## Background

Our customer is a large maker of garden tools. We would build this product for it as a supplier, and it reopens the price every year. It has no robotic lawn mower for private gardens and wants one, complete with charging station. The owner should only have to choose the cutting height, press start and change worn blades. The mower stays within a boundary wire, works in any summer weather and returns to charge by itself.

## Goals

- Sweep at least 2,000 m² in 24 hours, charging included.
- Run for 2 hours on a charge, at 18 V and a mean draw of 40 W.
- Cut a strip at least 160 mm wide. The height is set by hand over 35 mm, and the lowest cut is 30 mm or less.
- Climb a 30 % slope.
- Charge reliably when the mower arrives up to 8 mm off line or stops up to 8 mm short.
- Notice a push against an obstacle, and notice being lifted.
- Have a stop control on top that still works after one switch or wire has failed.

## Constraints

- 20,000 a year. Price with station: at most 250 euros ex works, with a yearly reduction expected.
- Mower and station together weigh at most 12 kg. One hand carries the mower.
- Parked in its station, the mower fits within 650 x 420 mm, 300 mm high.
- Outdoors from April to October, at 0 to 40 °C, in sun, rain and wet clippings. Electronics stay dry under splashing from all sides (IPX4).
- Safety to IEC 60335-2-107.
- The customer supplies the mains adapter, 21 V and 2 A, and the garden's boundary wire, which the station must feed.
- The owner changes blades and battery with ordinary screwdrivers or keys.

---

## What the lawn asks of the drives

I budget 9 kg for the mower and 1.5 kg for the station.

- **Slope:** on 30 % the weight pulls back with 9 x 9.81 x 0.287 = 25 N. I allow a tenth of the weight, 9 N, for rolling in grass. On two wheels of 100 mm radius that is 34 / 2 x 0.1 = 1.7 Nm each.
- **Area:** 35 rpm on a 200 mm wheel gives 0.37 m/s. With a 180 mm cut, two hours sweep about 475 m².
- **Energy:** 2 h x 40 W = 80 Wh. Ten cells, five in series and two in parallel, hold 18 x 5.2 = 94 Wh. At 2 A they need 2.6 h, so about 3 h with the slow end of the charge.

## Layout and the choices behind it

| Question | Taken | Rejected | Why it loses |
|---|---|---|---|
| Drive | two rear wheels, two free front casters | four driven wheels | two more 700 g gearmotors bring 10.5 kg to 11.9 of the 12 allowed, and add two costly bought parts |
| Wheel motors | brushed, 150:1 | brushless | each needs a three-phase bridge instead of one small H-bridge chip; the price decides |
| Rain | sealed tub and lid under a loose shell | sealed outer shell | the shell must move to feel a push, so its seal would have to move too |
| Height | steep thread, 42 mm a turn | fine thread, 5 mm a turn | 35 mm would take seven turns, with no simple scale |
| Cutter | motor rises with the disc | fixed motor, sliding shaft | the shaft would need a coupling and seal that both turn and slide |
| Charging | leaves wipe along two pins | contacts that butt end to end | their force depends on where the mower stops |

The gearmotors lie in line on the axle. The battery sits upright behind them, which loads the drive wheels, and comes out from below. The cutter is 135 mm ahead of the axle, with the casters in front of it.

I estimate the centre of mass at 71 mm ahead of the axle and 116 mm up, to be confirmed by weighing. The trailing casters touch down 248 mm ahead. Climbing 30 %, they keep (71 - 0.3 x 116) / 248 = 15 % of the weight, so the nose stays down. The tyres then need a grip of about 0.35.

## Wheel drives that stay dry

Each gearmotor gives 2.5 Nm rated and 4.5 Nm peak, against the 1.7 Nm needed. If two wheels carried everything, each would take 44 N, 24 mm outside the 6801 bearing. That is 1.1 Nm, or 6 MPa in the 12 mm shaft. Skidding sideways at a grip of 0.5 adds 22 N x 0.1 m = 2.2 Nm, or 13 MPa. A moulded flange holds the bearing and a lip seal, and closes on the tub with an O-ring. The same unit fits left and right.

## A spinning motor that moves 35 mm

The disc sits directly on a brushless motor: 0.16 Nm at 2,900 rpm is 49 W. Three small blades swing on shoulder screws and can give way to a stone. Each weighs about 2.4 g and pulls outward with 0.0024 x 0.072 x 304² = 16 N.

The motor stands in a cup that slides in a fixed drum. Three ribs stop it turning, and a rubber bellows closes the gap below. A knob turns a six-start sleeve through 300 degrees, which lifts the cup 42 x 300 / 360 = 35 mm. A 15 N lift takes 15 x 42 / 2π = 100 Nmm before friction. So steep a thread can run back, so a sprung ball holds five positions. With 12.6 N in a 30 degree notch at 24 mm radius it resists 175 Nmm, and friction adds to that.

## Feeling a push, a lift and a hand on the button

The shell stands on four rubber posts. After 5 mm, sockets on its underside meet rings on the lid. A magnet under the shell shows a Hall sensor which way it moved. At peak torque the wheels can push with 2 x 4.5 / 0.1 = 90 N, which the rings must take; their walls still have to be calculated for it.

A lifted caster drops 10 mm and carries its magnet away from a Hall switch. Its spring gives only 0.5 N when seated, so it can't raise the nose on a slope. Raised by the tail handle, though, the mower still stands on its casters with the disc turning. Tilt can't reveal this, since on a 30 % climb the lift only brings the mower level. The handle must get a switch that stops the cutter as soon as a hand grips it. Still to be worked out are a grip that gives wherever the fingers take hold, a sealed switch behind it and a dry way for its lead into the tub, with the room for the fingers kept.

The stop button presses two normally closed switches through one steel bar. Each has its own lead and latch, and either latch cuts the drives.

## Meeting the dock

Two 8 mm brass pins stand 60 mm apart under a hood. Bronze leaves, 22 mm wide, press upward on them. The leaf's crest lies 9 mm inside the pin's full diameter, so the mower may stop that much short. The nose slots are 27 mm wide and leave about 9 mm to each side.

## Materials and processes at 20,000 a year

| Pieces | Material | Process | What it asks of the shape |
|---|---|---|---|
| Body, cover, panel, hood, tower, knob, button | ASA | injection moulding | draft; mostly 3 mm skins; slides for side openings |
| Tub, drum, wheels, shield, battery cover | PP-GF30 | injection moulding | ribs instead of thick walls |
| Cup, flanges, disc, lift nut, forks, yokes | PA6-GF30 | injection moulding | cored screw holes |
| Lid; station base | PC-ABS; PP | injection moulding | 3.5 mm walls |
| Height screw, keepers | acetal | injection moulding | four slides for the thread |
| Tyres | TPE | moulded over the wheel | parting between the lug rows |
| Seals, keypad; posts, bellows | silicone; EPDM | rubber moulding | shapes that strip off the core |
| Charging pins; caster stems | brass C260; stainless 304 | cold heading | round, stepped |
| Leaves; blades | phosphor bronze; stainless 420 | stamping | flat strip; blades hardened and ground |
| Cutter hub | aluminium 6061-T6 | turning | bore, flange and spigot in one chucking |

The price keeps PP-GF30 in most of the large hidden parts. The dearer polyamide goes only into smaller, harder-worked ones.

Motors, battery, bearings, lip seals, switches, vent and screws are bought.

## Leads, assembly and service

Round cables join the boards. The cutter's leads leave the cup in a free bow that follows its travel. Leads to the lid have loops, so the lid can be lifted and unplugged. The charge and main switch plugs have different pitches, 5 and 3.96 mm, and can't be swapped. The cutter's plug has 6.2 mm, which fits no other header on the board. With the battery's 3.96 mm, only the lead lengths would keep those two apart. Swapped, they would put the pack on the cutter's bridge, past fuse and main switch, which can start a fire.

The cutter unit goes into the tub from above, the drives from the sides and the casters from below. Boards, lid, knob, posts and shell follow from above. Wheels, shield, disc and battery come last.

Each blade has one screw, and the battery cover four. For deeper work the rain sensor's plug is unscrewed under the nose, then the shell comes off its posts.

## Check against the brief

| Target | Verdict |
|---|---|
| 2,000 m² in 24 h | to be tested; 4.8 cycles x 475 = 2,280 m² before turns and docking |
| 2 h at 18 V, 40 W | met by a new, full pack: 94 / 40 = 2.3 h at nominal capacity. The 15 % to spare must cover ageing and the charging diode, which keeps 21 V from quite filling the cells; both losses are to be worked out |
| 160 mm strip | met: 180 mm |
| 35 mm of height, lowest 30 mm | met: 25 to 60 mm |
| 30 % slope | torque met; grip on wet grass to be tested |
| 8 mm off line or short | room as drawn: about 9 mm each; whether the last 1 mm covers tolerances and a skewed approach has to be worked out, and contact force to be tested |
| Push, lift, stop after one failure | push and stop provided for, to be tested; lift missed: the casters notice a raised nose, also to be tested, but a lift by the tail handle goes unnoticed until the handle has its switch |
| 12 kg | not shown yet: 10.5 kg budgeted; the pieces' masses must be summed from the model, then weighed |
| One-hand carrying | room met: about 30 mm for the fingers at the tail handle; its strength to be tested |
| 650 x 420 x 300 mm | met: 587 x 366 x 261 mm, over lip and button |
| IPX4, 0 to 40 °C, IEC 60335-2-107 | to be tested, blade stopping time included; the standard also asks for lift sensing, so it is missed until the handle has its switch |
| Blades and battery with ordinary tools | tools met; plain blade screws would need fresh thread locker at each change, and if the owner forgot it, a blade could fly off. So they have a nylon patch, which locks at once, and each blade set brings three new ones, which makes it slightly dearer. An old screw used again holds less and can still work loose, so the manual forbids it. Some owners will do it all the same, so the grip of a reused patch must be proved before release |
| Boundary wire fed from the 21 V adapter | provided for by a board in the station; to be tested |
| 250 euros | not costed, nor is the yearly reduction, and both are needed before we quote; served by brushed drives, two driven wheels and PP-GF30 |

Weak spots:

- At the lowest cut only 31 mm of the cup is inside the drum. Play of about 0.2 mm above and 0.5 mm below lets a blade tip move 0.7 / 31 x 90 = 2 mm. This stays open: a running test must show whether the cup rattles and wears, and if it does, the drum needs a closer fit or more length.
- The lid can be opened only with the shell off, which I accept.

The model below doesn't have the handle's switch yet. It can't be released until that is settled.

design.py (build123d, millimetres) builds the pieces and their assembly, and ends with product, the parts list, where each made piece names the folder of its shop programs. Its other words: bodies: what moves as one, the first standing still; joins: how the copies of a body hold; joints: a tree, each at 0 in the pose drawn; after: joints that move first; holds_by: the pair that keeps a setting, or hand, or load; loose: taken away before the rest moves; lifted: off the floor for this move; stops: copies that meet at the end of a range; couples: gears, screws, belts and cables; followers: pushed along until they touch; springs: their two ends; cables: drawn only; order: each copy with the way it comes from, and how far; show: about six seconds of the product at work; slings: cloth or cord fast to two bodies; bends: pressed aside as the other moves; limbs: a latch, tab or flap that bends as part of its piece; yearly: how many are made in a year; spec: the ratings, loads, sizes and flows of such a product; turn: leaves its place by turning; drives: what moves each axis; tools: tool points with their payload. Part 1 of 4:

FILE: design.py
"""Robotic lawn mower, docked in its charging station. The nose points to -y; the rear axle lies over the origin."""
import math
from functools import cache
from itertools import accumulate

from build123d import *


CUT = Mode.SUBTRACT
KEEP = Mode.INTERSECT
DRAFT = 1.0
SIDES = (1, -1)

# Thread-forming screws: pilot, clearance and boss
PILOT, CLEAR, BOSS = 3.1, 4.4, 8.4  # for ST3.9
SMALL_PILOT, SMALL_CLEAR, SMALL_BOSS = 2.3, 3.3, 6.4  # for ST2.9
SEALED_CLEAR = 4.2  # under the O-ring of an M4 sealing screw


# ---------------------------------------------------------------- sketch and feature helpers

def tan(degrees):
    return math.tan(math.radians(degrees))


def polar(radius, degrees, x=0.0, y=0.0):
    return x + radius * math.cos(math.radians(degrees)), y + radius * math.sin(math.radians(degrees))


def thirds(radius, start=0):
    return [polar(radius, start + 120 * k) for k in range(3)]


def paired(*spots):
    """Each spot, and its twin across the middle plane."""
    return [(side * x, *rest) for x, *rest in spots for side in (SIDES if x else (1,))]


def whole(half):
    """A symmetric outline from its right half, given from front to rear."""
    return [*half, *((-x, *rest) for x, *rest in reversed(half) if x)]


def oblong(width, length, radius=0.0, x=0.0, y=0.0):
    return [(x + i * width / 2, y + j * length / 2, radius) for i, j in ((1, -1), (1, 1), (-1, 1), (-1, -1))]


def outline(corners, grow=0.0, z=0.0):
    """A closed wire through corners (x, y, radius), grown outward."""
    spots = [Vector(c[0], c[1], z) for c in corners]
    turn = math.copysign(1, sum(a.cross(b).Z for a, b in zip(spots, spots[1:] + spots[:1])))
    runs = []
    for k, corner in enumerate(corners):
        a, b = (spots[k] - spots[k - 1]).normalized(), (spots[(k + 1) % len(spots)] - spots[k]).normalized()
        bend = math.atan2(a.cross(b).Z, a.dot(b))
        spot = spots[k] + Vector(a.Y + b.Y, -a.X - b.X) * (turn * grow / (1 + a.dot(b)))
        if len(corner) > 2 and corner[2]:
            radius = max(corner[2] + grow * math.copysign(1, bend * turn), 0.4)
            leg = radius * math.tan(abs(bend) / 2)
            runs.append((spot - a * leg, spot + (b - a).normalized() * radius * (1 / math.cos(bend / 2) - 1), spot + b * leg))
        else:
            runs.append((spot,))
    edges = []
    for run, following in zip(runs, runs[1:] + runs[:1]):
        if len(run) == 3:
            edges.append(Edge.make_three_point_arc(*run))
        if (following[0] - run[-1]).length > 1e-6:
            edges.append(Edge.make_line(run[-1], following[0]))
    return Wire(edges)


def prism(corners, z0, z1, draft=0.0, grow=0.0):
    """The outline at z0, drawn to z1. It narrows on the way by the draft, or widens if that is negative."""
    if not draft:
        return Solid.extrude(Face(outline(corners, grow, z0)), (0, 0, z1 - z0))
    return Solid.make_loft([outline(corners, grow, z0), outline(corners, grow - abs(z1 - z0) * tan(draft), z1)], ruled=True)


def across(corners, x0, x1, draft=0.0, grow=0.0):
    """A side view (y, z, radius) drawn along x."""
    return Plane.YZ * prism(corners, x0, x1, draft, grow)


def along(corners, y0, y1, draft=0.0, grow=0.0):
    """A front view (x, z, radius) drawn along y."""
    return Plane.XZ * prism(corners, -y0, -y1, draft, grow)


def turned(*corners):
    """A section (radius, z, corner radius) revolved about z."""
    return Solid.revolve(Plane.XZ * Face(outline(corners)), 360, Axis.Z)


def peg(diameter, z0, z1, draft=0.0):
    """A round boss or hole of that diameter at z0, narrowing toward z1."""
    return turned((0, z0), (diameter / 2, z0), (diameter / 2 - abs(z1 - z0) * tan(draft), z1), (0, z1))


def pilot(mouth, end, diameter=PILOT):
    """A cored pilot hole with a lead-in."""
    way = math.copysign(1, end - mouth)
    return turned((0, mouth), (diameter / 2 + 0.5, mouth), (diameter / 2, mouth + 0.7 * way), (diameter / 2 - abs(end - mouth) * tan(0.55), end), (0, end))


def hexagon(flats):
    return [polar(flats / math.sqrt(3), 60 * k) for k in range(6)]


def twins(shape):
    return [shape, shape.mirror(Plane.YZ)]


def one(shape):
    solids = shape.solids()
    return solids[0] if len(solids) == 1 else max(solids, key=lambda solid: solid.volume)


# ---------------------------------------------------------------- main sizes

GROUND = 11  # the station's plate, on which the mower stands
WHEEL_D = 200
AXLE_Z = GROUND + WHEEL_D / 2
CUTTER_Y = -135
PIN_X, PIN_Z, PIN_D = 30, 128, 8  # charging pins

# ---------------------------------------------------------------- the shell's skin

SKIN = 3.0
SEAM = 0.4
SKIRT_Z = 63
ARCH_R = 106
ARCH_TIP_Z = 99

# Roof: y, height in the middle, height 130 to the side
ROOF = [(-390, 146, 143), (-325, 180, 177), (-260, 203, 200), (-195, 219, 216), (-130, 229, 225), (-65, 236, 230), (0, 240, 233), (65, 240, 233), (130, 236, 229)]
# Flanks, from nose to tail: foot, waist and shoulder crease
FLANK = [
    ((0, -361, 100), (0, -359, 135), (0, -340, 172)),
    ((50, -356, 100), (48, -354, 138), (32, -334, 176)),
    ((90, -340, 100), (88, -338, 144), (56, -316, 184)),
    ((115, -303, 100), (113, -301, 157), (73, -286, 194)),
    ((129, -261, 100), (127, -260, 170), (86, -253, 204)),
    ((143, -214, 100), (141, -214, 179), (99, -208, 216)),
    ((155, -158, 100), (153, -158, 187), (109, -155, 224)),
    ((160, -100, 100), (158, -100, 191), (117, -100, 229)),
    ((159, -30, 100), (156, -30, 192), (124, -30, 232)),
    ((154, 40, 100), (149, 40, 192), (130, 40, 233)),
    ((143, 103, 100), (137, 99, 192), (122, 89, 234)),
    ((92, 120, 100), (90, 114, 192), (84, 102, 237)),
    ((30, 121, 100), (30, 115, 192), (30, 103, 240)),
]
# Skirt and arch faces in plan at the skirt's lower edge: x, y, draft, and how far the belly stands back
PLAN = [(0, -380, 2, 8), (56, -374, 2, 8), (104, -357, 2, 9), (138, -331, 3, 9), (158, -294, 4, 7), (167, -236, 4, 6), (173, -172, 3, 8), (177, -105, 1, 13),
        (177.5, -30, 1, 14), (177.5, 45, 1, 14), (176, 115, 1, 14), (150, 165, 1, 14), (90, 186, 1, 14), (30, 188, 1, 14)]
LEDGE_Z, LEDGE_SLOPE = 111, 42
# Wheel arch: x, and its outline (y, z) there from the skirt over the wheel to the tail
ARCH = [
    (183, [(-176, 50), (-160, 88), (-128, 102), (-110, 118), (-100, 154), (-78, 191), (-43, 214), (0, 221), (43, 208), (75, 181), (94, 144), (100, 100), (102, 50)]),
    (170, [(-196, 50), (-176, 98), (-138, 114), (-120, 128), (-108, 161), (-85, 200), (-48, 225), (0, 232), (52, 221), (92, 197), (107, 150), (112, 100), (114, 50)]),
    (146, [(-206, 50), (-186, 105), (-149, 124), (-131, 138), (-116, 169), (-90, 204), (-50, 225), (0, 231), (57, 226), (100, 208), (112, 154), (114.5, 100), (116, 50)]),
    (122, [(-216, 50), (-196, 112), (-160, 134), (-142, 148), (-125, 178), (-96, 209), (-52, 225), (0, 231), (59, 230), (102, 210), (113, 156), (116, 100), (118, 50)]),
    (95, [(-196, 50), (-176, 98), (-138, 114), (-120, 128), (-107, 160), (-79, 193), (-43, 210), (0, 215), (44, 210), (78, 188), (95, 150), (102, 100), (104, 50)]),
]
# Seam between body and cover in side view
WAIST = [(-400, 128), (-330, 155, 200), (-262, 176, 400), (-175, 192, 600), (-86, 197), (-62, 177)]
# Seam between cover and centre panel in plan
PANEL = [(22, -400), (25, -305, 60), (43, -262, 150), (80, -190, 200), (99, -105, 250), (104, -40, 25), (87, 0, 50), (87, 90, 13), (48, 97, 150)]
# Raised middle of the panel, and the orange hatch over it: y, crease x, crease z, fall of the side facet
BULGE = ((-270, 28, 201, 24), (-230, 42, 217, 23), (-190, 51, 228, 22), (-150, 57, 236, 21), (-110, 60, 241, 21), (-70, 62, 244, 21), (-34, 50, 244, 21))
DOME = ((-72, 62, 247, 21), (-38, 62, 249, 21), (-4, 63, 250, 27), (30, 63, 250, 30), (66, 63, 249, 30))


def ring(spots, steps):
    """A smooth curve from the tail round the nose, closed straight across the tail."""
    way = Vector((spots[1].X - spots[0].X) / steps[1], 0, 0)
    return Wire([Edge.make_spline(spots, (way, way), parameters=steps, scale=False), Edge.make_line(spots[-1], spots[0])])


def from_tail(half):
    return whole(half)[len(half):] + half


def run_round(spots):
    run = [0, *accumulate((b - a).length for a, b in zip(spots, spots[1:]))]
    return [length / run[-1] for length in run]


def outward(spots, rises):
    """The normal at each spot of a ring, where the surface rises from it along these ways."""
    return [(spots[(k + 1) % len(spots)] - spots[k - 1]).cross(rise).normalized() for k, rise in enumerate(rises)]


@cache
def roof(depth):
    """All under the roof, that far under the skin."""
    sections = []
    for k, (y, middle, side) in enumerate(ROOF):
        ahead, behind = ROOF[max(k - 1, 0)], ROOF[min(k + 1, len(ROOF) - 1)]
        sink = depth * math.hypot(1, (behind[1] - ahead[1]) / (behind[0] - ahead[0]))
        wide, top = 195 + depth, middle - sink
        edge = top - (middle - side) * (wide / 130) ** 2
        camber = Edge.make_bezier((wide, y, edge), (0, y, 2 * top - edge), (-wide, y, edge))
        sections.append(Wire([camber, *Wire.make_polygon([(-wide, y, edge), (-wide, y, 30 - depth), (wide, y, 30 - depth), (wide, y, edge)], close=False).edges()]))
    return Solid.make_loft(sections)


@cache
def trunk(depth):
    """Flanks and roof."""
    foot, waist, shoulder = ([Vector(spot) for spot in from_tail([row[k] for row in FLANK])] for k in range(3))
    under, over = (outward(waist, [b - a for a, b in zip(low, high)]) for low, high in ((foot, waist), (waist, shoulder)))
    rings = [
        [p - Vector(n.X, n.Y, 1) * depth for p, n in zip(foot, under)],
        [p - (a + b) * (depth / (1 + a.dot(b))) for p, a, b in zip(waist, under, over)],
        [(p + q) / 2 + n * (1.2 - depth) for p, q, n in zip(waist, shoulder, over)],
        [q + (q - p) * 0.25 - n * (depth + 1) for p, q, n in zip(waist, shoulder, over)],
    ]
    wires = [ring(spots, run_round(foot)) for spots in (*rings, [Vector(p.X, p.Y, 280) for p in rings[-1]])]
    bands = [Shell.make_loft(wires[first:last]) for first, last in ((0, 2), (1, 4), (3, 5))]
    flanks = Solid(Shell([Face(wires[0]), *(face for band in bands for face in band.faces()), Face(wires[-1])]))
    return one(flanks & roof(depth))


def plan_ring(z, grow, back=0):
    rows = from_tail(PLAN)
    spots = [Vector(x, y, z) for x, y, *_ in rows]
    normals = outward(spots, [Vector(0, 0, 1)] * len(spots))
    return ring([p + n * (grow - (z - SKIRT_Z) * tan(row[2]) - back * row[3]) for p, n, row in zip(spots, normals, rows)], run_round(spots))


@cache
def sides(depth):
    """The drafted faces of skirt and arches."""
    return Solid.make_loft([plan_ring(40 - depth, -depth), plan_ring(245, -depth)])


@cache
def arch(depth):
    sections, steps = [], run_round([Vector(spot) for spot in ARCH[1][1]])
    for x, line in ARCH:
        spots = [Vector(x - depth * (0.55 if x > 150 else 0.2 if x > 100 else -0.5), y, z) for y, z in line]
        ways = [(spots[min(k + 1, len(spots) - 1)] - spots[max(k - 1, 0)]).normalized() for k in range(len(spots))]
        spots = [p + Vector(0, w.Z, -w.Y) * depth for p, w in zip(spots, ways)]
        spots[0].Z = spots[-1].Z = line[0][1] - depth
        sections.append(Wire([Edge.make_spline(spots, parameters=steps), Edge.make_line(spots[-1], spots[0])]))
    return Solid.make_loft(sections, ruled=True)


@cache
def upper(depth):
    """What the cover is cut from: the trunk with both arches."""
    return one(trunk(depth).fuse(*twins(one(arch(depth) & sides(depth)))))


def under_waist(lift):
    """All under the seam between body and cover."""
    return across([(y, z + lift, *rest) for y, z, *rest in WAIST] + [(WAIST[-1][0], 20 + lift), (WAIST[0][0], 20 + lift)], -200, 200)


@cache
def lower(depth):
    """What the body is cut from: skirt, ledge, belly and the fronts of the arches, up to the seam."""
    reach = lambda z: (LEDGE_Z - z) / tan(LEDGE_SLOPE) - depth / math.sin(math.radians(LEDGE_SLOPE))
    ledge = Solid.make_loft([plan_ring(z, reach(z)) for z in (95, 130 - depth)]).fuse(prism(oblong(500, 900), 55 - depth, 95))
    belly = Solid.make_loft([plan_ring(z, -depth, 1) for z in (90, 215)])
    skirt = one(ledge.fuse(*twins(arch(depth))) & sides(depth * 4 / 3))
    return one(skirt.fuse(belly) & under_waist(-depth))


def wheel_opening(grow=0.0, reach=210):
    """The side view of both arches."""
    front = [(-ARCH_R, AXLE_Z + ARCH_R, ARCH_R - 1), (-ARCH_R, 92, 60), (-98, 76, 8), (-112, SKIRT_Z - 3, 6), (-130, SKIRT_Z - 4), (-130, 10)]
    return across([*front, (140, 10), (140, ARCH_TIP_Z), (ARCH_R - 4, ARCH_TIP_Z), (ARCH_R - 8, AXLE_Z + ARCH_R + 2, ARCH_R - 10)], -reach, reach, grow=grow)


@cache
def ridge(rows, depth):
    """A raised middle with a slight camber and a facet on each side, that far under its skin."""
    sections = []
    for k, (y, x, z, fall) in enumerate(rows):
        ahead, behind = rows[max(k - 1, 0)], rows[min(k + 1, len(rows) - 1)]
        z -= depth * math.hypot(1, (behind[2] - ahead[2]) / (behind[0] - ahead[0]))
        x, y = x - depth * 0.2, y + depth * (0.1 * (k == 0) + (k == len(rows) - 1))
        wide, low = x + 48, z - 48 * tan(fall)
        camber = Edge.make_bezier((x, y, z), (0, y, z + x / 25), (-x, y, z))
        rest = [(-x, y, z), (-wide, y, low), (-wide, y, 160 - depth), (wide, y, 160 - depth), (wide, y, low), (x, y, z)]
        sections.append(Wire([camber, *Wire.make_polygon(rest, close=False).edges()]))
    return Solid.make_loft(sections)


@cache
def crown(depth):
    """What the centre panel and the dark hatch are cut from."""
    return one(trunk(depth).fuse(ridge(BULGE, depth)))


# ---------------------------------------------------------------- shell

DECK = SKIN + 0.3  # the body runs on under cover and panel
DECK_PLAN = whole([(190, -395), (190, -93), (138, -93), (113, -55), (116, 20), (114, 62, 20), (100, 86, 12), (50, 92)])
DECK_WINDOW = whole([(49, -222, 8), (49, -195, 4), (71, -178, 10), (71, -102, 4), (49, -99, 3), (49, -57, 3), (72, -54, 4), (76, -20), (72, 46), (50, 58), (50, 140)])
COVER_SCREWS = paired((58, -268, 184), (89, -198, 201), (104, -125, 211), (102, -8, 219), (100, 68, 220))
PANEL_SCREWS = paired((0, -326, 163), (28, -238, 194), (62, -205, 203), (60, -67, 227), (84, -72, 217), (66, 78, 222))
SHELF_SCREWS = paired((58, -89, 225))
POST_SOCKETS = paired((62, -240, 186), (92, 34, 216))
CUP_FLOOR, POST_NECK, SOCKET_D, BELL_Z = 2.5, 13, 25, 172  # the front sockets reach down as bells
GROOVES = [(104, -205), (93, -197), (82, -189), (71, -181)]  # height and rear end
GROOVE_W, GROOVE_DEPTH, GROOVE_FROM_X = 4.5, 2.2, 62
PIN_SLOT = (28, 14)
BUMP_MAGNET, MAGNET_BOSS, FLOAT = (0, -301, 159.5), 13.4, 5
RAIN_PINS, RAIN_Z, RAIN_D = paired((3, -289)), 195, 1.6
RAIN_WAY, RAIN_CLIP = oblong(24, 14, 4, y=-285), (13, -320, 161)  # the rain lead passes the deck, and is clipped under it
MAGNET_D, MAGNET_H = 10, 8  # N42
TAIL_NOTCH = [(150, 80), (146, 124, 12), (84, 124, 10), (76, 162, 10)]  # lets a hand at the handle
TAIL_LIP = whole([(63, 100), (56, 128, 10)])  # it stands behind the handle, so that the shell meets an obstacle first

HATCH = 2.5
HATCH_GAP, HATCH_ROLL, HATCH_BLEND = 0.8, 2, 1.2
DARK_HATCH = whole([(51, -192, 30), (71, -184, 3), (84, -143, 300), (93, -103, 4), (63, -73, 4)])
DARK_OPENING = whole([(51, -193.4, 30), (70.6, -185.2, 3), (84, -143, 300), (93, -103, 4), (63, -73, 4)])
FINGER_NOTCH = (14, 8)  # radius, and how far its centre lies behind the edge
ORANGE_HATCH = whole([(62, -65, 30), (100, -43, 12), (81, -2, 50), (80, 55, 10), (64, 62, 6), (45, 62, 1.5), (45, 47, 1)])
ORANGE_ROOM = whole([(120, -80), (120, -24), (90, -28), (78, -2, 50), (77.5, 53.5, 8), (63.5, 59.5, 4), (47.5, 59.5), (47.5, 44.5)])
KEYPAD_WINDOW = whole([(56, -62.5, 10), (84, -40, 10), (73, -5, 30), (72, 40, 8)])
DARK_AXIS, ORANGE_AXIS = (-208, 218), (-80, 234)  # y and z of the hinges
YOKE_X, YOKE_PIN, YOKE_ARM, YOKE_BOW, YOKE_BAR = 32, 3.4, 14, (21.5, 25.5), 13
YOKE_SCREWS, YOKE_SEAT, YOKE_TAIL = paired((22, 30), (YOKE_X + YOKE_ARM / 2, 48)), 3, (52.5, 4)  # the tail's end and depth
KEEPER_SCREW_X, KEEPER_SEAT, KEEPER_RIM, HINGE_PAD = 22, -6, 0.8, 1.85
SHELF_X, SHELF_Y, SHELF_TOP = 62.5, -94.5, 238.5
DARK_CATCH, ORANGE_CATCH, CATCH_W, CATCH_BEAD = (SHELF_Y, 225.5), (46.9, 233), 14, 1.2  # the edges that the catches hook under

STOP_Y, STOP_SIZE, STOP_Z, STOP_TOP, STOP_TRAVEL = 72.5, (70, 38), 238, 261, 5
COLLAR_SIZE, COLLAR_TOP, STOP_FLOOR = (84, 46), 246, 233
STOP_LEGS, STOP_LEG_D, STOP_FOOT = paired((24, 0)), 8, STOP_FLOOR - 2.5  # from the button's middle
STOP_BAR, STOP_BAR_T = whole([(29, -6, 2), (29, -18, 3), (43, -18, 3), (43, 6, 5)]), 1.5  # its pads cover the plungers wherever the shell floats
STOP_GROOVE = (5.2, 1.5, 257)  # width, depth, upper end


def top_of(skin, x, y):
    """The skin's highest point over x, y, and its normal there."""
    return max(skin.find_intersection_points(Axis((x, y, 0), (0, 0, 1))), key=lambda hit: hit[0].Z)


def up_to(boss, x, y, skin):
    """A boss that ends at this skin, on a face that lies as the skin does over x, y."""
    spot, normal = top_of(skin, x, y)
    return (Pos(x, y) * boss).split(Plane(spot, z_dir=normal), Keep.BOTTOM)


def hanging(spots, diameter, depth, drop=0.0):
    """Drafted bosses from each spot up into the roof."""
    return [up_to(peg(diameter, z - drop, z + 40, -DRAFT), x, y, roof(depth)) for x, y, z in spots]


def body_cups(depth=DECK + SKIN / 2):
    bells = hanging(POST_SOCKETS[:2], SOCKET_D, depth, POST_SOCKETS[0][2] - BELL_Z)
    return hanging(COVER_SCREWS + PANEL_SCREWS + SHELF_SCREWS, BOSS + 5.6, depth, CUP_FLOOR) + hanging(POST_SOCKETS[2:], SOCKET_D, depth, CUP_FLOOR) + bells


def magnet_seat(core):
    """The seat of a glued magnet, and the cored hole over it."""
    r = MAGNET_D / 2
    return turned((0, 0), (r + 0.4, 0), (r + 0.08, 0.5), (r + 0.08, MAGNET_H), (r - 0.6, MAGNET_H), (r - 0.9, core), (0, core))


def rain_clip():
    """A tab under the deck, whose slot grips the two wires one over the other."""
    x, y, z = RAIN_CLIP
    slot = along([(x + u, z + v) for u, v in whole([(1.4, -0.1), (0.7, 1.2), (0.7, 5)])], y - 3, y + 3)
    return up_to(prism(oblong(8, 2), z, z + 30, -DRAFT), x, y, trunk(DECK + SKIN / 2)) - slot


def pin_slots(y0=-390, y1=-358, grow=0.0):
    return [along(oblong(*PIN_SLOT, 4, x, PIN_Z), y0, y1, 1, grow) for x, _ in paired((PIN_X, 0))]


def make_body():
    """The black lower shell: skirt with grooves, belly, and a sunken deck that carries cover and panel."""
    with BuildPart() as body:
        add(lower(0))
        add(one(trunk(DECK) & prism(DECK_PLAN, 110, 250)))
        add(one(lower(SKIN).fuse(trunk(DECK + SKIN))), mode=CUT)
        add([wheel_opening(), prism(oblong(600, 900), 0, SKIRT_Z), prism(DECK_WINDOW, 190, 260)], mode=CUT)
        bands = [across(oblong(200, GROOVE_W, 0, end - 100, z), GROOVE_FROM_X, 190) for z, end in GROOVES]
        add([shape for band in bands for shape in twins(one(band - sides(GROOVE_DEPTH)))] + pin_slots(), mode=CUT)
        add(body_cups() + hanging([BUMP_MAGNET], MAGNET_BOSS, DECK + SKIN / 2) + [rain_clip()])
        holes = [Pos(x, y, z) * turned((0, -5), (CLEAR / 2, -5), (CLEAR / 2, 0), (BOSS / 2 + 0.3, 0), (BOSS / 2 + 0.8, 26), (0, 26)) for x, y, z in COVER_SCREWS + PANEL_SCREWS + SHELF_SCREWS]
        holes += [Pos(x, y, z) * turned((0, -3.5), (POST_NECK / 2 + 1.5, -3.5), (POST_NECK / 2, -2), (POST_NECK / 2, 0), (10, 0), (10.5, 26), (0, 26)) for x, y, z in POST_SOCKETS]
        holes += [Pos(x, y) * peg(SOCKET_D - 4.2, BELL_Z, z - CUP_FLOOR, DRAFT) for x, y, z in POST_SOCKETS[:2]] + [Pos(*BUMP_MAGNET) * magnet_seat(30)]
        holes.append(prism(RAIN_WAY, 175, 210))
        add(holes, mode=CUT)
    return body.part


def tail_notch(grow=0.0):
    return along(whole(TAIL_NOTCH), 60, 150, grow=grow)


def make_cover():
    """The orange cover: two arms, both wheel arches and the tail with its lip."""
    with BuildPart() as cover:
        add([upper(0), prism(TAIL_LIP, TAIL_NOTCH[-1][1], TAIL_NOTCH[-1][1] + SKIN + 0.8, 2)])
        add(upper(SKIN), mode=CUT)
        add(under_waist(SEAM), mode=CUT)
        add([wheel_opening(), tail_notch()], mode=CUT)
        add(prism(whole(PANEL), 125, 260, grow=SEAM / 2), mode=CUT)
        add(hanging(COVER_SCREWS, BOSS, SKIN / 2))
        add([Pos(x, y) * pilot(z, max(z + 11.5, top_of(roof(SKIN), x, y)[0].Z)) for x, y, z in COVER_SCREWS], mode=CUT)
    return cover.part


def stop_collar(grow=0.0):
    return prism(oblong(*COLLAR_SIZE, 4, y=STOP_Y), 236, COLLAR_TOP + grow, 3, grow)


def make_panel():
    """The black centre panel, with both hatch openings, the hinge pads and the stop button's collar."""
    with BuildPart() as panel:
        add(one(crown(0) & prism(whole(PANEL), 125, 260, grow=-SEAM / 2)))
        add(stop_collar())
        add(crown(SKIN), mode=CUT)
        add(under_waist(SEAM), mode=CUT)
        add([prism(DARK_OPENING, 200, 260, grow=HATCH_GAP), prism(KEYPAD_WINDOW, 200, 260), prism(oblong(CATCH_W + 3, 12, 0, 0, ORANGE_CATCH[0] - 6), 200, 260)], mode=CUT)
        pad_z = ORANGE_AXIS[1] + HINGE_PAD
        edge_y = DARK_OPENING[4][1] + HATCH_GAP
        add(across([(SHELF_Y, pad_z), (edge_y + 3, pad_z), (edge_y + 3.2, 243), (edge_y - 0.03, 243), (edge_y - 0.15, SHELF_TOP), (SHELF_Y, SHELF_TOP)], -SHELF_X, SHELF_X))
        add([Pos(x, y) * peg(BOSS, z, pad_z + 1, -DRAFT) for x, y, z in SHELF_SCREWS])
        add([prism(oblong(CATCH_W + 4, 2.4, 0, 0, y + 1.2), top, z, 0.5) for (y, z), top in ((DARK_CATCH, pad_z + 1), (ORANGE_CATCH, 238.5))])
        add([up_to(prism(oblong(YOKE_ARM + 4, 14, 1), DARK_AXIS[1] + HINGE_PAD, 232, -3), x, y, ridge(BULGE, SKIN / 2)) for x, y in paired((YOKE_X + YOKE_ARM / 2 - 3, DARK_AXIS[0] + 4))])
        add([up_to(peg(SMALL_BOSS, DARK_AXIS[1] + KEEPER_SEAT, 232, -DRAFT), x, y, ridge(BULGE, SKIN / 2)) for x, y in paired((KEEPER_SCREW_X, DARK_AXIS[0]))])
        add([Pos(x, y) * peg(SMALL_BOSS, ORANGE_AXIS[1] + KEEPER_SEAT, SHELF_TOP - 1, -DRAFT) for x, y in paired((KEEPER_SCREW_X, ORANGE_AXIS[0]))])
        add([up_to(peg(BOSS, z, z + 30, -DRAFT), x, y, crown(SKIN / 2)) for x, y, z in PANEL_SCREWS])
        add(prism(oblong(*STOP_SIZE, 6, y=STOP_Y), STOP_FOOT, 239, -2, 2.8))
        add(prism(oblong(*STOP_SIZE, 6, y=STOP_Y), STOP_FLOOR, 250, -DRAFT, 0.4), mode=CUT)
        add([prism(oblong(3, STOP_GROOVE[0] - 0.7, 0, x, STOP_Y), STOP_FLOOR - 1, COLLAR_TOP - 1, DRAFT) for x, _ in paired((STOP_SIZE[0] / 2 + 0.6, 0))])
        add(prism(oblong(12, 6, 2.9, 0, RAIN_PINS[0][1]), RAIN_Z - 4, RAIN_Z, 5))
        holes = [Pos(x, y) * pilot(z, max(z + 11.5, top_of(crown(SKIN), x, y)[0].Z)) for x, y, z in PANEL_SCREWS] + [Pos(x, y) * pilot(z, z + 11.5) for x, y, z in SHELF_SCREWS]
        holes += twins(prism(oblong(2.4, STOP_SIZE[1], 1.1, STOP_SIZE[0] / 2 + 4.3, STOP_Y), 232, COLLAR_TOP - 2.5, 2))
        holes += [Pos(x, y) * pilot(z + KEEPER_SEAT, z + KEEPER_SEAT + 8.3, SMALL_PILOT) for y, z in (DARK_AXIS, ORANGE_AXIS) for x, _ in paired((KEEPER_SCREW_X, 0))]
        holes += [Pos(x, STOP_Y) * peg(STOP_LEG_D + 0.7, 225, 240) for x, _ in STOP_LEGS]
        holes += [Pos(x, y) * peg(RAIN_D + 0.1, 185, 200) for x, y in RAIN_PINS]
        add(holes, mode=CUT)
    return panel.part


def catch_tongue(edge, top):
    """A springy tongue whose bead lies under an edge of the panel."""
    y, z = edge
    return across([(y - 1.3, z - 5), (y - 0.4, z - 5), (y + CATCH_BEAD, z - 2), (y + CATCH_BEAD, z - 1.4), (y - 0.1, z - 0.1), (y - 0.3, top), (y - 1.9, top)], -CATCH_W / 2, CATCH_W / 2) & prism(oblong(CATCH_W, 10, 0, 0, y), top, z - 5, 0.6)


def hatch_bosses(axis, under):
    """Four bosses for the yoke with their pilots, and a rib that bears on each gooseneck."""
    z, spots = axis[1] + YOKE_SEAT, [(x, axis[0] + y) for x, y in YOKE_SCREWS]
    ribs = [up_to(prism(oblong(YOKE_ARM - 3, 1.6), z, z + 20, -DRAFT), x, y, under) for x, y in paired((YOKE_X + YOKE_ARM / 2 - 1, axis[0] + YOKE_BOW[1] - 1))]
    return [up_to(peg(SMALL_BOSS, z, z + 20, -DRAFT), *spot, under) for spot in spots] + ribs, [Pos(*spot) * pilot(z, z + 8.3, SMALL_PILOT) for spot in spots]


def make_dark_hatch():
    """The tinted hatch over the height knob, with a rolled front edge."""
    bosses, holes = hatch_bosses(DARK_AXIS, ridge(BULGE, HATCH / 2))
    with BuildPart() as hatch:
        add(one(crown(0) & prism(DARK_HATCH, 200, 260)))
        fillet(hatch.edges().filter_by(GeomType.BSPLINE).sort_by(Axis.Y)[:3], HATCH_ROLL)
        add(crown(HATCH), mode=CUT)
        add(Pos(0, DARK_HATCH[4][1] + FINGER_NOTCH[1]) * peg(2 * FINGER_NOTCH[0], 230, 260), mode=CUT)
        add(bosses + [catch_tongue(DARK_CATCH, 242.4)] + [Pos(x, y) * peg(3.5, SHELF_TOP, 243, -3) for x, y in paired((32, -88))])
        add(holes, mode=CUT)
    return hatch.part


def make_orange_hatch():
    """The hatch over keypad and display."""
    bosses, holes = hatch_bosses(ORANGE_AXIS, ridge(DOME, HATCH / 2))
    with BuildPart() as hatch:
        add(one(ridge(DOME, 0) & prism(ORANGE_HATCH, 230, 256, 2, 0.3)))
        fillet(hatch.edges().filter_by(GeomType.BSPLINE).filter_by_position(Axis.Z, 231, 256), HATCH_BLEND)
        add(one(ridge(DOME, HATCH) & prism(ORANGE_ROOM, 229, 255, 2, 0.3)), mode=CUT)
        add([roof(-0.04), one(ridge(DOME, HATCH) & prism(oblong(CATCH_W + 3, 8, 0, 0, ORANGE_CATCH[0]), 230, 255, DRAFT))], mode=CUT)
        add(bosses + [catch_tongue(ORANGE_CATCH, 249.8)])
        add(holes, mode=CUT)
    return hatch.part


def yoke_slab():
    """The drafted room of one gooseneck."""
    return prism(oblong(YOKE_ARM, 80, 0, YOKE_X + YOKE_ARM / 2, 10), YOKE_SEAT, -YOKE_BOW[1] - 1, 0.6)


def make_hinge_yoke():
    """Two goosenecks with pivots, on a bar and two tails that are screwed under a hatch. The pivots lie on x."""
    (inner, outer), (end, depth), half = YOKE_BOW, YOKE_TAIL, YOKE_PIN / 2
    with BuildPart() as yoke:
        with BuildSketch(Plane.YZ.offset(YOKE_X)):
            with BuildLine():
                ThreePointArc((-half, 0), (0, half), (half, 0))
                Line((half, 0), polar(inner, -84.5))
                RadiusArc(polar(inner, -84.5), polar(inner, -3), -inner)
                Polyline(polar(inner, -3), (inner + 0.1, YOKE_SEAT), (outer + 0.1, YOKE_SEAT), polar(outer, -3))
                RadiusArc(polar(outer, -3), polar(outer, -93), outer)
                Line(polar(outer, -93), (-half, 0))
            make_face()
        extrude(amount=YOKE_ARM)
        add(yoke_slab(), mode=KEEP)
        add(Plane.YZ * peg(YOKE_PIN, YOKE_X - 5, YOKE_X + 1))
        add(prism(oblong(YOKE_ARM, end - inner - 2, 0, YOKE_X + YOKE_ARM / 2, (end + inner + 2) / 2), YOKE_SEAT - depth, YOKE_SEAT))
        mirror(about=Plane.YZ)
        add(prism(oblong(2 * (YOKE_X + YOKE_ARM), YOKE_BAR - 0.2, 0, y=inner + YOKE_BAR / 2 + 0.1), YOKE_SEAT - 2, YOKE_SEAT))
        with Locations(*YOKE_SCREWS):
            add([peg(SMALL_CLEAR, YOKE_SEAT - 2, YOKE_SEAT), peg(6.2, YOKE_SEAT - depth, YOKE_SEAT - 2)], mode=CUT)
    return yoke.part


def make_hinge_keeper():
    """A trough whose slotted ends hold a yoke's pivots against the panel."""
    plan = oblong(2 * YOKE_X - 1, 11, 1.5)
    with BuildPart() as keeper:
        add(prism(plan, KEEPER_RIM, KEEPER_SEAT - 2, DRAFT))
        add(prism(plan, HINGE_PAD, KEEPER_SEAT, DRAFT, -1.9), mode=CUT)
        add(across(oblong(YOKE_PIN + 0.25, 10, YOKE_PIN / 2 + 0.1, 0, 5 - YOKE_PIN / 2 - 0.1), -YOKE_X, YOKE_X), mode=CUT)
        with Locations(*paired((KEEPER_SCREW_X, 0, KEEPER_SEAT))):
            Hole(SMALL_CLEAR / 2, 3)
    return keeper.part


def stop_cap():
    cap = prism(oblong(*STOP_SIZE, 6), STOP_Z, STOP_TOP, DRAFT)
    return cap.fillet(2.5, cap.edges().group_by(Axis.Z)[-1])


def stop_grooves():
    width, depth, end = STOP_GROOVE
    return twins(prism(oblong(4, width, 0, STOP_SIZE[0] / 2 - depth + 2, 0), STOP_Z, end, 0.6))


def make_stop_button():
    """A hollow cap with a guide groove in each end and two legs for springs and screws."""
    with BuildPart() as button:
        add(stop_cap())
        add(prism(oblong(*STOP_SIZE, 6), STOP_Z, STOP_TOP - 2.5, DRAFT, -2.6), mode=CUT)
        add(stop_grooves(), mode=CUT)
        add([Pos(x, y) * peg(STOP_LEG_D, STOP_FOOT, STOP_TOP - 2, -0.6) for x, y in STOP_LEGS])
        add([Pos(x, y) * pilot(STOP_FOOT, STOP_TOP - 2.5) for x, y in STOP_LEGS], mode=CUT)
    return button.part


def make_stop_bar():
    """Screwed under the button's legs: it keeps the button in the panel, and presses both stop switches."""
    with BuildPart() as bar:
        add(prism(STOP_BAR, 0, STOP_BAR_T))
        with Locations(*STOP_LEGS):
            Hole(CLEAR / 2, 2 * STOP_BAR_T)
    return bar.part


# ---------------------------------------------------------------- charging station

BASE_WALL = 3.5
STATION_FRONT, STATION_REAR, STATION_X = -459, 122, 183
PLATE = whole([(120, STATION_FRONT, 20), (STATION_X, -422, 20), (STATION_X, STATION_REAR, 36)])
BLOCK = [(80, STATION_FRONT), (120, STATION_FRONT, 20), (STATION_X, -422, 20), (STATION_X, -343), (166, -343), (113, -372), (80, -372)]
BLOCK_TOP = Plane((101, -374, 120), z_dir=(0.26, -0.19, 1))
BLOCK_EDGE_R, POCKET_DEPTH = 12, 7
POCKETS = [
    [(106.5, -470), (117.5, -470), (117.5, -392, 2), (106.5, -392, 2)],
    [(133, -470), (158, -470), (158, -370, 4), (133, -385, 4)],
    [(173, -450), (200, -450), (200, -362), (173, -362, 2)],
]
HOOD_X, HOOD_Z, PLINTH_REAR = 101, 105, -392
NOTCH_X, NOTCH_W, NOTCH_TOP, NOTCH_WALL, NOTCH_STEP = 82, 31, 62, 30, 1.2
PLATE_BLEND, HOOD_BLEND = 2, 3
RAIL_END, RAIL_Z = -66, 33
ANCHORS, ANCHOR_HOLE, ANCHOR_SEAT = paired((164, 64), (142, -288)), 15, (22, 3)
TREAD_GROOVES = range(14, 50, 8)
RIB_XS, RIB_YS = (5, 64, 128), range(-320, 110, 60)  # the guide wire runs between the two middle ribs
WIRE_WAY = (7, 5)  # where it leaves under the rear rim
HOOD_SCREWS, EAR_Z = paired((78, -409)), 194
TOWER_SCREWS = paired((50, -416))
GLANDS, ACCESS_D = paired((20, -438)), 10  # for the supply's lead and the loop's, and the holes under the hood's screws
DIMPLES = paired((146, -408, 94.5))
HOOD_WALL = 3.0
HOOD_PLAN = whole([(100.6, -456.3, 3), (100.6, -372), (96, -300)])
HOOD_TOP = ((-452, 206), (-314, 216))
HOOD_REAR = [(-377, HOOD_Z - 5), (-375.5, 181, 10), (-318, 205, 3), (-314, 218)]
TOWER_Y, TOWER_WALL, TOWER_FOOT, PIN_PAD = -392, 3.0, 32, 2
TOWER_FACE = whole([(96.9, HOOD_Z), (92.9, 206.3, 1)])
RAIN_RIB = whole([(92.5, HOOD_Z - 1), (88.5, 201, 3)])  # the hood's rib, which laps the tower's edge from behind
STATION_BOARD, STATION_BOARD_Z, STATION_BOARD_Y, STATION_BOARD_HOLES = (80, 50), 172, -405, oblong(70, 40)


def block(depth, inset=0):
    """A corner block, that far under its skin; with an inset, the core that its pockets leave."""
    sink = depth + inset
    solid = prism(BLOCK, -depth, 140, 1.3, -sink + depth * tan(1.3)).split(BLOCK_TOP.offset(-sink), Keep.BOTTOM)
    top = solid.faces().sort_by(Axis.Z)[-1]
    return solid.fillet(BLOCK_EDGE_R - sink, [edge for edge in top.edges() if edge.center().Y < -415])


@cache
def station_mass(depth):
    """Plate, rails, plinth and corner blocks as one solid, that far under the skin."""
    pockets = [prism(plan, GROUND - depth, 135, -0.7, depth) for plan in POCKETS]
    seat = [prism(oblong(2 * HOOD_X, 200, y=PLINTH_REAR), HOOD_Z - depth, 140, -DRAFT, depth), prism(oblong(2 * HOOD_X - 6, 100, y=PLINTH_REAR + 53), -5, 140, -1.6, depth)]
    corner = block(depth).cut(*pockets).fuse(block(depth, POCKET_DEPTH)).cut(*seat)
    rail = along([(160 + depth * 1.4, 5 - depth), (STATION_X - 0.1 - depth, 5 - depth), (STATION_X - 0.8 - depth, RAIL_Z - depth, 1.5), (174 + depth * 0.6, RAIL_Z - depth, 1.5)], -346, RAIL_END + 2)
    rail = one(rail & across([(-360, -5), (RAIL_END - depth, -5), (RAIL_END - depth - 1.5, 40), (-360, 40)], 150, 190))
    plinth = prism(whole([(HOOD_X + 2.4, STATION_FRONT), (HOOD_X + 2.4, PLINTH_REAR + 5)]), -depth, HOOD_Z - depth, 1.3, -depth + depth * tan(1.3))
    plate = prism(PLATE, -depth, GROUND - depth, 1.3, -depth + depth * tan(1.3))
    if not depth:
        plate = plate.fillet(PLATE_BLEND, plate.edges().group_by(Axis.Z)[-1])
    return one(plate.fuse(plinth, *twins(one(corner)), *twins(rail)))


def notches(y0=STATION_FRONT - 5, y1=STATION_FRONT + 6):
    """Both cable notches; each is a step wider at its foot."""
    half = NOTCH_W / 2
    profile = whole([(half + NOTCH_STEP + 0.5, -1), (half + NOTCH_STEP + 0.3, GROUND - 1), (half + 0.3, GROUND - 1), (half - 1, NOTCH_TOP, half - 1.5)])
    return [Pos(x, 0) * along(profile, y0, y1) for x, _ in paired((NOTCH_X, 0))]


def wire_way():
    wide, high = WIRE_WAY
    return along(whole([(wide / 2 + 0.5, -1), (wide / 2, high, 2)]), STATION_REAR - 6, STATION_REAR + 3)


def make_station_base():
    """The plate with its rails, the two ribbed corner blocks and the plinth of the hood."""
    under, (seat, sunk) = GROUND - BASE_WALL / 2, ANCHOR_SEAT
    floor = GROUND - sunk
    anchor = turned((0, -1), (seat / 2 + 1.2, -1), (seat / 2 + 0.9, floor - 3), (ANCHOR_HOLE / 2, floor - 3), (ANCHOR_HOLE / 2, floor), (seat / 2 - 0.3, floor), (seat / 2 + 0.1, GROUND + 1), (0, GROUND + 1))
    with BuildPart() as base:
        add(station_mass(0))
        add(station_mass(BASE_WALL), mode=CUT)
        ribs = [prism(oblong(2, 486, 0, x, -122), 0, under, -DRAFT) for x in RIB_XS] + [prism(oblong(156, 2, 0, RIB_XS[0] + 78, y), 0, under, -DRAFT) for y in RIB_YS]
        ribs.append(prism(oblong(2.2, NOTCH_WALL, 0, NOTCH_X - NOTCH_W / 2 - 2.2, STATION_FRONT + 3.4 + NOTCH_WALL / 2), GROUND, HOOD_Z - 1, -0.5))
        add([shape for rib in ribs for shape in twins(rib)])
        add([Pos(x, y) * peg(seat + 6, 0, under, -3) for x, y in ANCHORS] + [Pos(x, y) * peg(BOSS, HOOD_Z - 13, HOOD_Z - 1, -DRAFT) for x, y in TOWER_SCREWS])
        add([prism(oblong(*size, 0, x, y), HOOD_Z - 1, HOOD_Z + 3, 5) for size, spot in (((2.4, 36), (96.2, -428)), ((60, 2.4), (50, -451.8))) for x, y in paired(spot)])
        add([*notches(), wire_way()], mode=CUT)
        holes = [Pos(x, y) * anchor for x, y in ANCHORS]
        holes += [prism(oblong(34, 3.5, 1, x, y), GROUND - 0.8, GROUND + 1) for y in TREAD_GROOVES for x, _ in paired((158, 0))]
        holes += [Pos(x, y) * peg(ACCESS_D, HOOD_Z - 6, HOOD_Z + 1) for x, y in HOOD_SCREWS] + [Pos(x, y) * pilot(HOOD_Z, HOOD_Z - 11) for x, y in TOWER_SCREWS]
        holes += [Pos(x, y) * peg(12.2, HOOD_Z - 6, HOOD_Z + 1) for x, y in GLANDS]
        add(holes + [Pos(x, y) * peg(7, z - 1.2, z + 3, -10) for x, y, z in DIMPLES], mode=CUT)
    return base.part


def hood_mass(depth):
    (y0, z0), (y1, z1) = HOOD_TOP
    front = HOOD_PLAN[0][1] + depth
    side = [(front - 0.1, HOOD_Z - depth - 1), (-290 + depth, HOOD_Z - depth - 1), (-290 + depth, z1 - depth + 24 * (z1 - z0) / (y1 - y0)), (y0 + depth, z0 - depth, 7 - depth)]
    plan = [(x, y - 12 if y < -450 else y + 20 if y > -310 else y) for x, y, *_ in HOOD_PLAN]
    return one(prism(plan, HOOD_Z - depth - 1, 230, 2.3, -depth) & across(side, -120, 120))


def behind_hood(grow=0.0):
    return across([*HOOD_REAR, (-314, 240), (-260, 240), (-260, HOOD_Z - 5)], -120, 120, grow=grow)


def make_hood():
    """The roof over pins and board; it reaches over the mower's nose."""
    with BuildPart() as hood:
        add(hood_mass(0))
        fillet([edge for edge in hood.edges() if abs(edge.center().X) > 90 and (edge.center().Z > 200 or edge.center().Y < -450)], HOOD_BLEND)
        add([hood_mass(HOOD_WALL), behind_hood(), prism(oblong(300, 1000), 90, HOOD_Z)], mode=CUT)
        add(one((prism(oblong(2 * HOOD_X, 1.2, 0, 0, TOWER_Y + 1.9), HOOD_Z, 212, -0.5) & hood_mass(HOOD_WALL / 2)) - along(RAIN_RIB, TOWER_Y - 5, TOWER_Y + 8)))
        add([up_to(peg(BOSS - 0.6, EAR_Z, 220, -DRAFT), x, y, hood_mass(HOOD_WALL / 2)) for x, y in HOOD_SCREWS])
        add([Pos(x, y) * pilot(EAR_Z, EAR_Z + 12) for x, y in HOOD_SCREWS], mode=CUT)
    return hood.part


def make_station_tower():
    """The wall under the hood that carries pins and board."""
    inner = TOWER_Y - TOWER_WALL
    facing = lambda x, z: Plane((x, inner, z), z_dir=(0, -1, 0))
    rise = inner - STATION_BOARD_Y
    with BuildPart() as tower:
        add(along(TOWER_FACE, TOWER_Y, TOWER_Y - 9, DRAFT))
        add(along(TOWER_FACE, inner, inner - 9, -3, -2.5), mode=CUT)
        foot = across([(TOWER_Y, HOOD_Z), (TOWER_Y - TOWER_FOOT, HOOD_Z), (TOWER_Y - TOWER_FOOT, HOOD_Z + TOWER_WALL - 0.1), (TOWER_Y, HOOD_Z + TOWER_WALL + 0.22)], -63, 63)
        add(foot & along(oblong(125, 20, 0, 0, HOOD_Z), TOWER_Y, TOWER_Y - TOWER_FOOT, DRAFT))
        for x, y in HOOD_SCREWS:
            add(along(oblong(14, TOWER_WALL + 0.3, 0, x, EAR_Z - TOWER_WALL / 2), inner + 1, y - 6, 0.55))
            add(prism(oblong(CLEAR, 20, CLEAR / 2 - 0.1, x, y - 10 + CLEAR / 2), EAR_Z - 5, EAR_Z + 1), mode=CUT)
        add([one(along(oblong(2.4, 80, 0, x, HOOD_Z + 41), inner + 1, inner - 28, DRAFT) & across([(inner + 1, HOOD_Z + 1), (inner + 1, HOOD_Z + 60), (inner - 28, HOOD_Z + 1)], -80, 80)) for x, _ in paired((59, 0))])
        add([facing(x, STATION_BOARD_Z + z) * peg(SMALL_BOSS, rise, -1, -DRAFT) for x, z, _ in STATION_BOARD_HOLES])
        add([facing(x, PIN_Z) * peg(26, -TOWER_WALL, -TOWER_WALL - PIN_PAD, 45) for x, _ in paired((PIN_X, 0))])
        holes = [facing(x, STATION_BOARD_Z + z) * pilot(rise, 0.5, SMALL_PILOT) for x, z, _ in STATION_BOARD_HOLES]
        holes += [facing(x, PIN_Z) * peg(5.3, -TOWER_WALL - PIN_PAD, 2) for x, _ in paired((PIN_X, 0))]
        add(holes + [Pos(x, y) * peg(CLEAR, HOOD_Z - 1, HOOD_Z + 4) for x, y in TOWER_SCREWS], mode=CUT)
    return tower.part


PIN_LENGTH, PIN_COLLAR, PIN_STUD, PIN_THREAD = 63, (12, 3), 5, (-13, -2)


def charging_pin_section(thread):
    """thread: the diameter of the stud where it is threaded."""
    (tip, end), (collar, thick) = PIN_THREAD, PIN_COLLAR
    run_out = [(thread / 2, end), (PIN_STUD / 2, end + 0.5)] if thread < PIN_STUD else []
    return [(0, tip), (2, tip), (thread / 2, tip + 0.5), *run_out, (PIN_STUD / 2, 0), (collar / 2, 0), (collar / 2, thick), (PIN_D / 2, thick, 0.4), (PIN_D / 2, PIN_LENGTH, 3), (0, PIN_LENGTH)]


def make_charging_pin():
    """A brass rod with a round nose, a collar and an M5 stud."""
    with BuildPart() as pin:
        add(turned(*charging_pin_section(PIN_STUD)))
    return pin.part


# ---------------------------------------------------------------- drive wheels, about z, which points outward

WHEEL_X = 136  # the inner face
WHEEL_W, RIM_R, TYRE_R, DISH = 29, 90, 97, 16
WHEEL_WALL, WHEEL_RING_R = 3.5, 58
SPOKE_RING_R, HUB_R, HUB_RECESS_D = 77, 21, 24
HUB_FLOOR, HUB_STEP, CAP_TURN = 19.5, 6, 30  # the cap's legs hook under a step of the hub
CAP_LEG, CAP_LEG_W, CAP_BARB = (8.9, 10.4), 4.4, 8
LUGS, LUG_W = 20, 3.5
SHAFT_D, SHAFT_FLATS, SHAFT_HEX = 12, 10, (137, 153)


def wheel_pockets(grow):
    """Three wide pockets between the spoke pairs and a narrow one in each pair, sunk from the outer face."""
    reach = SPOKE_RING_R * 1.4
    wide = [(*polar(HUB_R - 2, 60), 8), polar(reach, 60 - 43.5), polar(reach * 1.4, 60), polar(reach, 60 + 43.5)]
    narrow = [(26, -3.5, 2.5), (reach, -14), (reach, 14), (26, 3.5, 2.5)]
    rim = turned((0, DISH - grow), (SPOKE_RING_R - 7 + grow, DISH - grow), (SPOKE_RING_R - 4 + grow, DISH + 5 - grow / 2), (SPOKE_RING_R - 1 + grow, DISH + 6 - grow), (SPOKE_RING_R + grow, WHEEL_W + 6), (0, WHEEL_W + 6))
    return [Rot(0, 0, 120 * k) * one(prism(plan, WHEEL_W + 5, DISH - 5, 5, grow) & rim) for plan in (wide, narrow) for k in range(3)]


def wheel_mass(depth):
    face = turned((0, -depth), (RIM_R + 0.3 - depth, -depth), (RIM_R - 0.3 - depth, WHEEL_W - 1.5 - depth), (SPOKE_RING_R + 5.5 - depth, WHEEL_W - 1.5 - depth), (SPOKE_RING_R + 5 - depth, WHEEL_W - depth),
                  (48, WHEEL_W + 3 - depth, 150), (HUB_RECESS_D / 2 + depth, WHEEL_W + 1 - depth), (HUB_RECESS_D / 2 - 0.3 + depth, HUB_FLOOR - depth), (0, HUB_FLOOR - depth))
    return one(face.cut(*wheel_pockets(depth)))

def make_wheel():
    """A closed dish with three pairs of hollow spokes, ribs behind them and a hexagon bore."""
    with BuildPart() as wheel:
        add(wheel_mass(0))
        add(wheel_mass(WHEEL_WALL), mode=CUT)
        add(peg(17, SHAFT_HEX[0] - WHEEL_X + 0.5, 18, -DRAFT))
        ring_rib = turned((WHEEL_RING_R - 1.1, 2), (WHEEL_RING_R + 1.1, 2), (WHEEL_RING_R + 1.4, WHEEL_W + 5), (WHEEL_RING_R - 1.4, WHEEL_W + 5))
        ribs = [Rot(0, 0, 60 * k) * prism(oblong(RIM_R, 2.2, 0, RIM_R / 2 + 7.5, 0), 2, WHEEL_W + 5, -0.6) for k in range(6)]
        add(ring_rib.fuse(*ribs) & wheel_mass(WHEEL_WALL / 2))
        add([prism(hexagon(SHAFT_FLATS + 0.1), 0, SHAFT_HEX[1] - WHEEL_X), peg(5.5, 0, 25), peg(13, 1.4, 2.9, 45)], mode=CUT)
        with PolarLocations(0, 2, CAP_TURN):
            add([prism(oblong(2.5, CAP_LEG_W + 0.6, 0, CAP_LEG[0] + 1.2), HUB_FLOOR - WHEEL_WALL - 1, HUB_FLOOR), prism(oblong(2, 5.2, 0, CAP_BARB + 0.7), HUB_STEP, 0, -DRAFT)], mode=CUT)
    return wheel.part


def make_tyre():
    """A soft tread moulded over the rim, with two staggered rows of lugs."""
    half = WHEEL_W / 2 - 1
    with BuildPart() as tyre:
        add(turned((RIM_R + 0.3, 0), (TYRE_R - 0.4, 0, 2), (TYRE_R, half), (TYRE_R - 0.4, WHEEL_W - 2, 3), (SPOKE_RING_R + 5.5, WHEEL_W + 0.3), (SPOKE_RING_R + 5.5, WHEEL_W - 1.5), (RIM_R - 0.3, WHEEL_W - 1.5)))
        for start, end in ((180 / LUGS, WHEEL_W - 5), (0, 1.5)):
            with PolarLocations(0, LUGS, start):
                add(prism([(TYRE_R - 2, -LUG_W / 2 - 0.8), (WHEEL_D / 2, -LUG_W / 2 + 0.3), (WHEEL_D / 2, LUG_W / 2 - 0.3), (TYRE_R - 2, LUG_W / 2 + 0.8)], half, end, 1))
    return tyre.part


def make_hub_cap():
    """Closes the hub over the wheel's screw. Its two legs snap on, and a pull on the hexagon frees them."""
    (inner, outer), hook = CAP_LEG, HUB_STEP - HUB_FLOOR
    leg = [(inner, 3), (inner, hook + 0.05), (CAP_BARB, hook - 0.3), (CAP_BARB, hook - 1), (inner + 0.4, hook - 3.2), (outer - 0.2, hook - 3.2), (outer, 0), (outer, 3)]
    with BuildPart() as cap:
        add(turned((0, 0), (11.4, 0), (11.6, 4), (0, 4)))
        add(prism(hexagon(15), 3, 9, 4))
        add(turned((0, 0), (5.9, 0), (5.6, 7.4), (0, 7.4)), mode=CUT)
        with PolarLocations(0, 2):
            add(along(leg, -CAP_LEG_W / 2, CAP_LEG_W / 2) & prism(oblong(30, CAP_LEG_W), 0.5, hook - 4, 0.6))
    return cap.part


# ---------------------------------------------------------------- chassis: all of it

TUB_WALL, LID_WALL = 3.5, 3.5
TUB_PLAN = whole([(72, -318, 16), (112, -282, 22), (112, 82, 14)])
RIM_Z, FRONT_FLOOR, REAR_FLOOR, STEP_Y, TUB_DRAFT = 146, 96, 58, -28, 1.5
RIM_OUT, RIM_H, SEAL_D, SEAL_AT, SEAL_GROOVE = 6, 5, 3.5, 1.25, (4.5, 2.6)
LID_SCREWS = paired((56, -326.5), (120.5, -255), (120.5, -190), (120.5, -120), (120.5, -48), (120.5, 48), (84, 90.5))
LID_DOWELS, DOWEL_D = paired((120.5, CUTTER_Y)), 4  # one in a hole and one in a slot
HANDLE_X, HANDLE_Y, HANDLE_Z, HANDLE_ARM = 55, (110.5, 124), (100, 122), 4.6  # 30 clear of the rear wall and 40 under the cover
FLANGE_X, FLANGE_SIZE, FLANGE_T, FLANGE_SCREWS = 122, 57, 3.5, oblong(46, 46)
GEARBOX_D, GEARBOX_PILOT, GEARBOX_SCREWS = 42, 25, [polar(17.5, 90 * k) for k in range(4)]  # 42 mm planetary face
WELL_R, WELL_Z, WELL_RIB_Z, DRUM_SCREWS = 50, 123.5, 110, [polar(62, 45 + 90 * k) for k in range(4)]
CASTERS, STEM_D, CASTER_DROP = paired((88, -272)), 8, 10
BUSH_D, BUSH_L, SOCKET_ROOF, SOCKET_TOP = 16, 22, 135.3, 137.3  # each stem runs in a blind socket, which needs no seal
BATTERY_Y, BATTERY_SIZE, BAY_SIZE, BAY_TOP = 46, (94, 37.5, 68), (121, 38.1), 130
BATTERY_X, BATTERY_SOCKET, BATTERY_LEAD_X = (BATTERY_SIZE[0] - BAY_SIZE[0]) / 2 + 0.3, (8, 14, 22), 55.5  # the plug and its lead have a room beside the pack
BAY_SCREWS = oblong(90, 60, y=BATTERY_Y)
MAIN_BOARD, MAIN_BOARD_Z, MAIN_BOARD_HOLES = oblong(144, 118, 3, y=7), 148, paired((64, -44), (44, 59))
FRONT_BOARD, FRONT_BOARD_Z, FRONT_BOARD_HOLES = whole([(68, -308, 3), (95, -284, 3), (95, -265, 3), (76, -265, 3), (76, -280, 2)]), 138, paired((52, -293), (16, -286))
RING_SEAT = 1.1  # the depth for a 1.5 mm O-ring
RAIN_SOCKET = (0, -300)  # an M8 panel socket in the floor
BOARD_T = 1.6
CONTACT_SCREW_Y, CONTACT_W, CONTACT_T, SLEEVE_D = -304, 22, 0.6, 6
DUCT_X, CABLE_CLIPS, INNER_WALL = 96, (-200, -145, -90), (91.4, -216, -72, 138)  # the inner wall: x, front, rear, top
GUARD_X, GUARD_FROM, GUARD_REAR, GUARD_Z = 108.2, -204, STEP_Y + 6, 46  # walls beside and behind the cutter
WELL_RING_R = 74


def tub_mass(depth):
    body = prism(TUB_PLAN, RIM_Z + depth, REAR_FLOOR + depth, TUB_DRAFT, -depth + depth * tan(TUB_DRAFT))
    return one(body - across([(-340, 40), (STEP_Y + depth + 1.5, 40), (STEP_Y + depth, FRONT_FLOOR + depth, 3 + depth), (-340, FRONT_FLOOR + depth)], -130, 130))


def side_plane(side, x):
    """On the axle, with z outward and x up."""
    return Plane((side * x, 0, AXLE_Z), x_dir=(0, 0, 1), z_dir=(side, 0, 0))


def board_tower(top):
    """A hollow post on the front floor, and the room under it."""
    return (turned((0, FRONT_FLOOR + 1), (6.8, FRONT_FLOOR + 1), (6, top - 9), (SMALL_BOSS / 2 + 0.2, top - 9), (SMALL_BOSS / 2, top), (0, top)),
            turned((0, FRONT_FLOOR - 1), (4.3, FRONT_FLOOR - 1), (3.5, top - 11.5), (0, top - 11.5)), pilot(top, top - 9, SMALL_PILOT))


def inner_wall(foot):
    """The second wall round the cutter well; the front leads lie between it and the outer one."""
    x, front, rear, top = INNER_WALL
    plan = whole([(x, front, 16), (x, 0)])
    return one((prism(plan, top, foot, -0.7, 1.2) - prism(plan, top, foot, 0.7, -1.2)) & prism(whole([(120, -240), (120, rear)]), top, foot, -2))


def handle_mass():
    """Two arms and a bar with a round underside, drawn up to the rim."""
    (front, rear), foot = HANDLE_Y, HANDLE_Z[0]
    lean = (RIM_Z - foot) * tan(DRAFT)
    side = lambda y: across([(y, RIM_Z), (y + lean, foot, 5), (rear - lean, foot, 5), (rear, RIM_Z)], -HANDLE_X - 1, HANDLE_X + 1)
    plan = prism(oblong(2 * HANDLE_X, 2 * rear + 4), RIM_Z, foot, DRAFT)
    between = prism(oblong(2 * (HANDLE_X - HANDLE_ARM), 2 * rear + 4), RIM_Z, foot, -DRAFT) - side(front)
    return one((side(TUB_PLAN[2][1] - 8) & plan) - between)


def handle():
    """The bar is a trough, open on top and drained."""
    (front, rear), (foot, top), rim = HANDLE_Y, HANDLE_Z, TUB_PLAN[2][1] + RIM_OUT
    over = across([(rim, RIM_Z + 1), (rim, RIM_Z), (front + 1, top), (rear + 1, top), (rear + 1, RIM_Z + 1)], -HANDLE_X - 1, HANDLE_X + 1)
    trough = prism(oblong(2 * (HANDLE_X - HANDLE_ARM), rear - front - 6.8, 2, y=(front + rear) / 2), top + 1, foot + TUB_WALL, DRAFT)
    return one(handle_mass().cut(over, trough, *(Pos(x, y) * peg(2.5, foot - 1, top) for x, y in paired((40, (front + rear) / 2)))))


def bay():
    """The room for the battery. Two ribs hold the pack at one end, and let only its socket pass."""
    x = BATTERY_X + BATTERY_SIZE[0] / 2 + 1.7
    ribs = [prism(oblong(2.8, 14, 0, x, BATTERY_Y + side * (BATTERY_SOCKET[1] / 2 + 8)), BAY_TOP, REAR_FLOOR + 4, 0.5) for side in SIDES]
    return prism(oblong(*BAY_SIZE, 5, y=BATTERY_Y), BAY_TOP, REAR_FLOOR, -DRAFT).cut(*ribs)
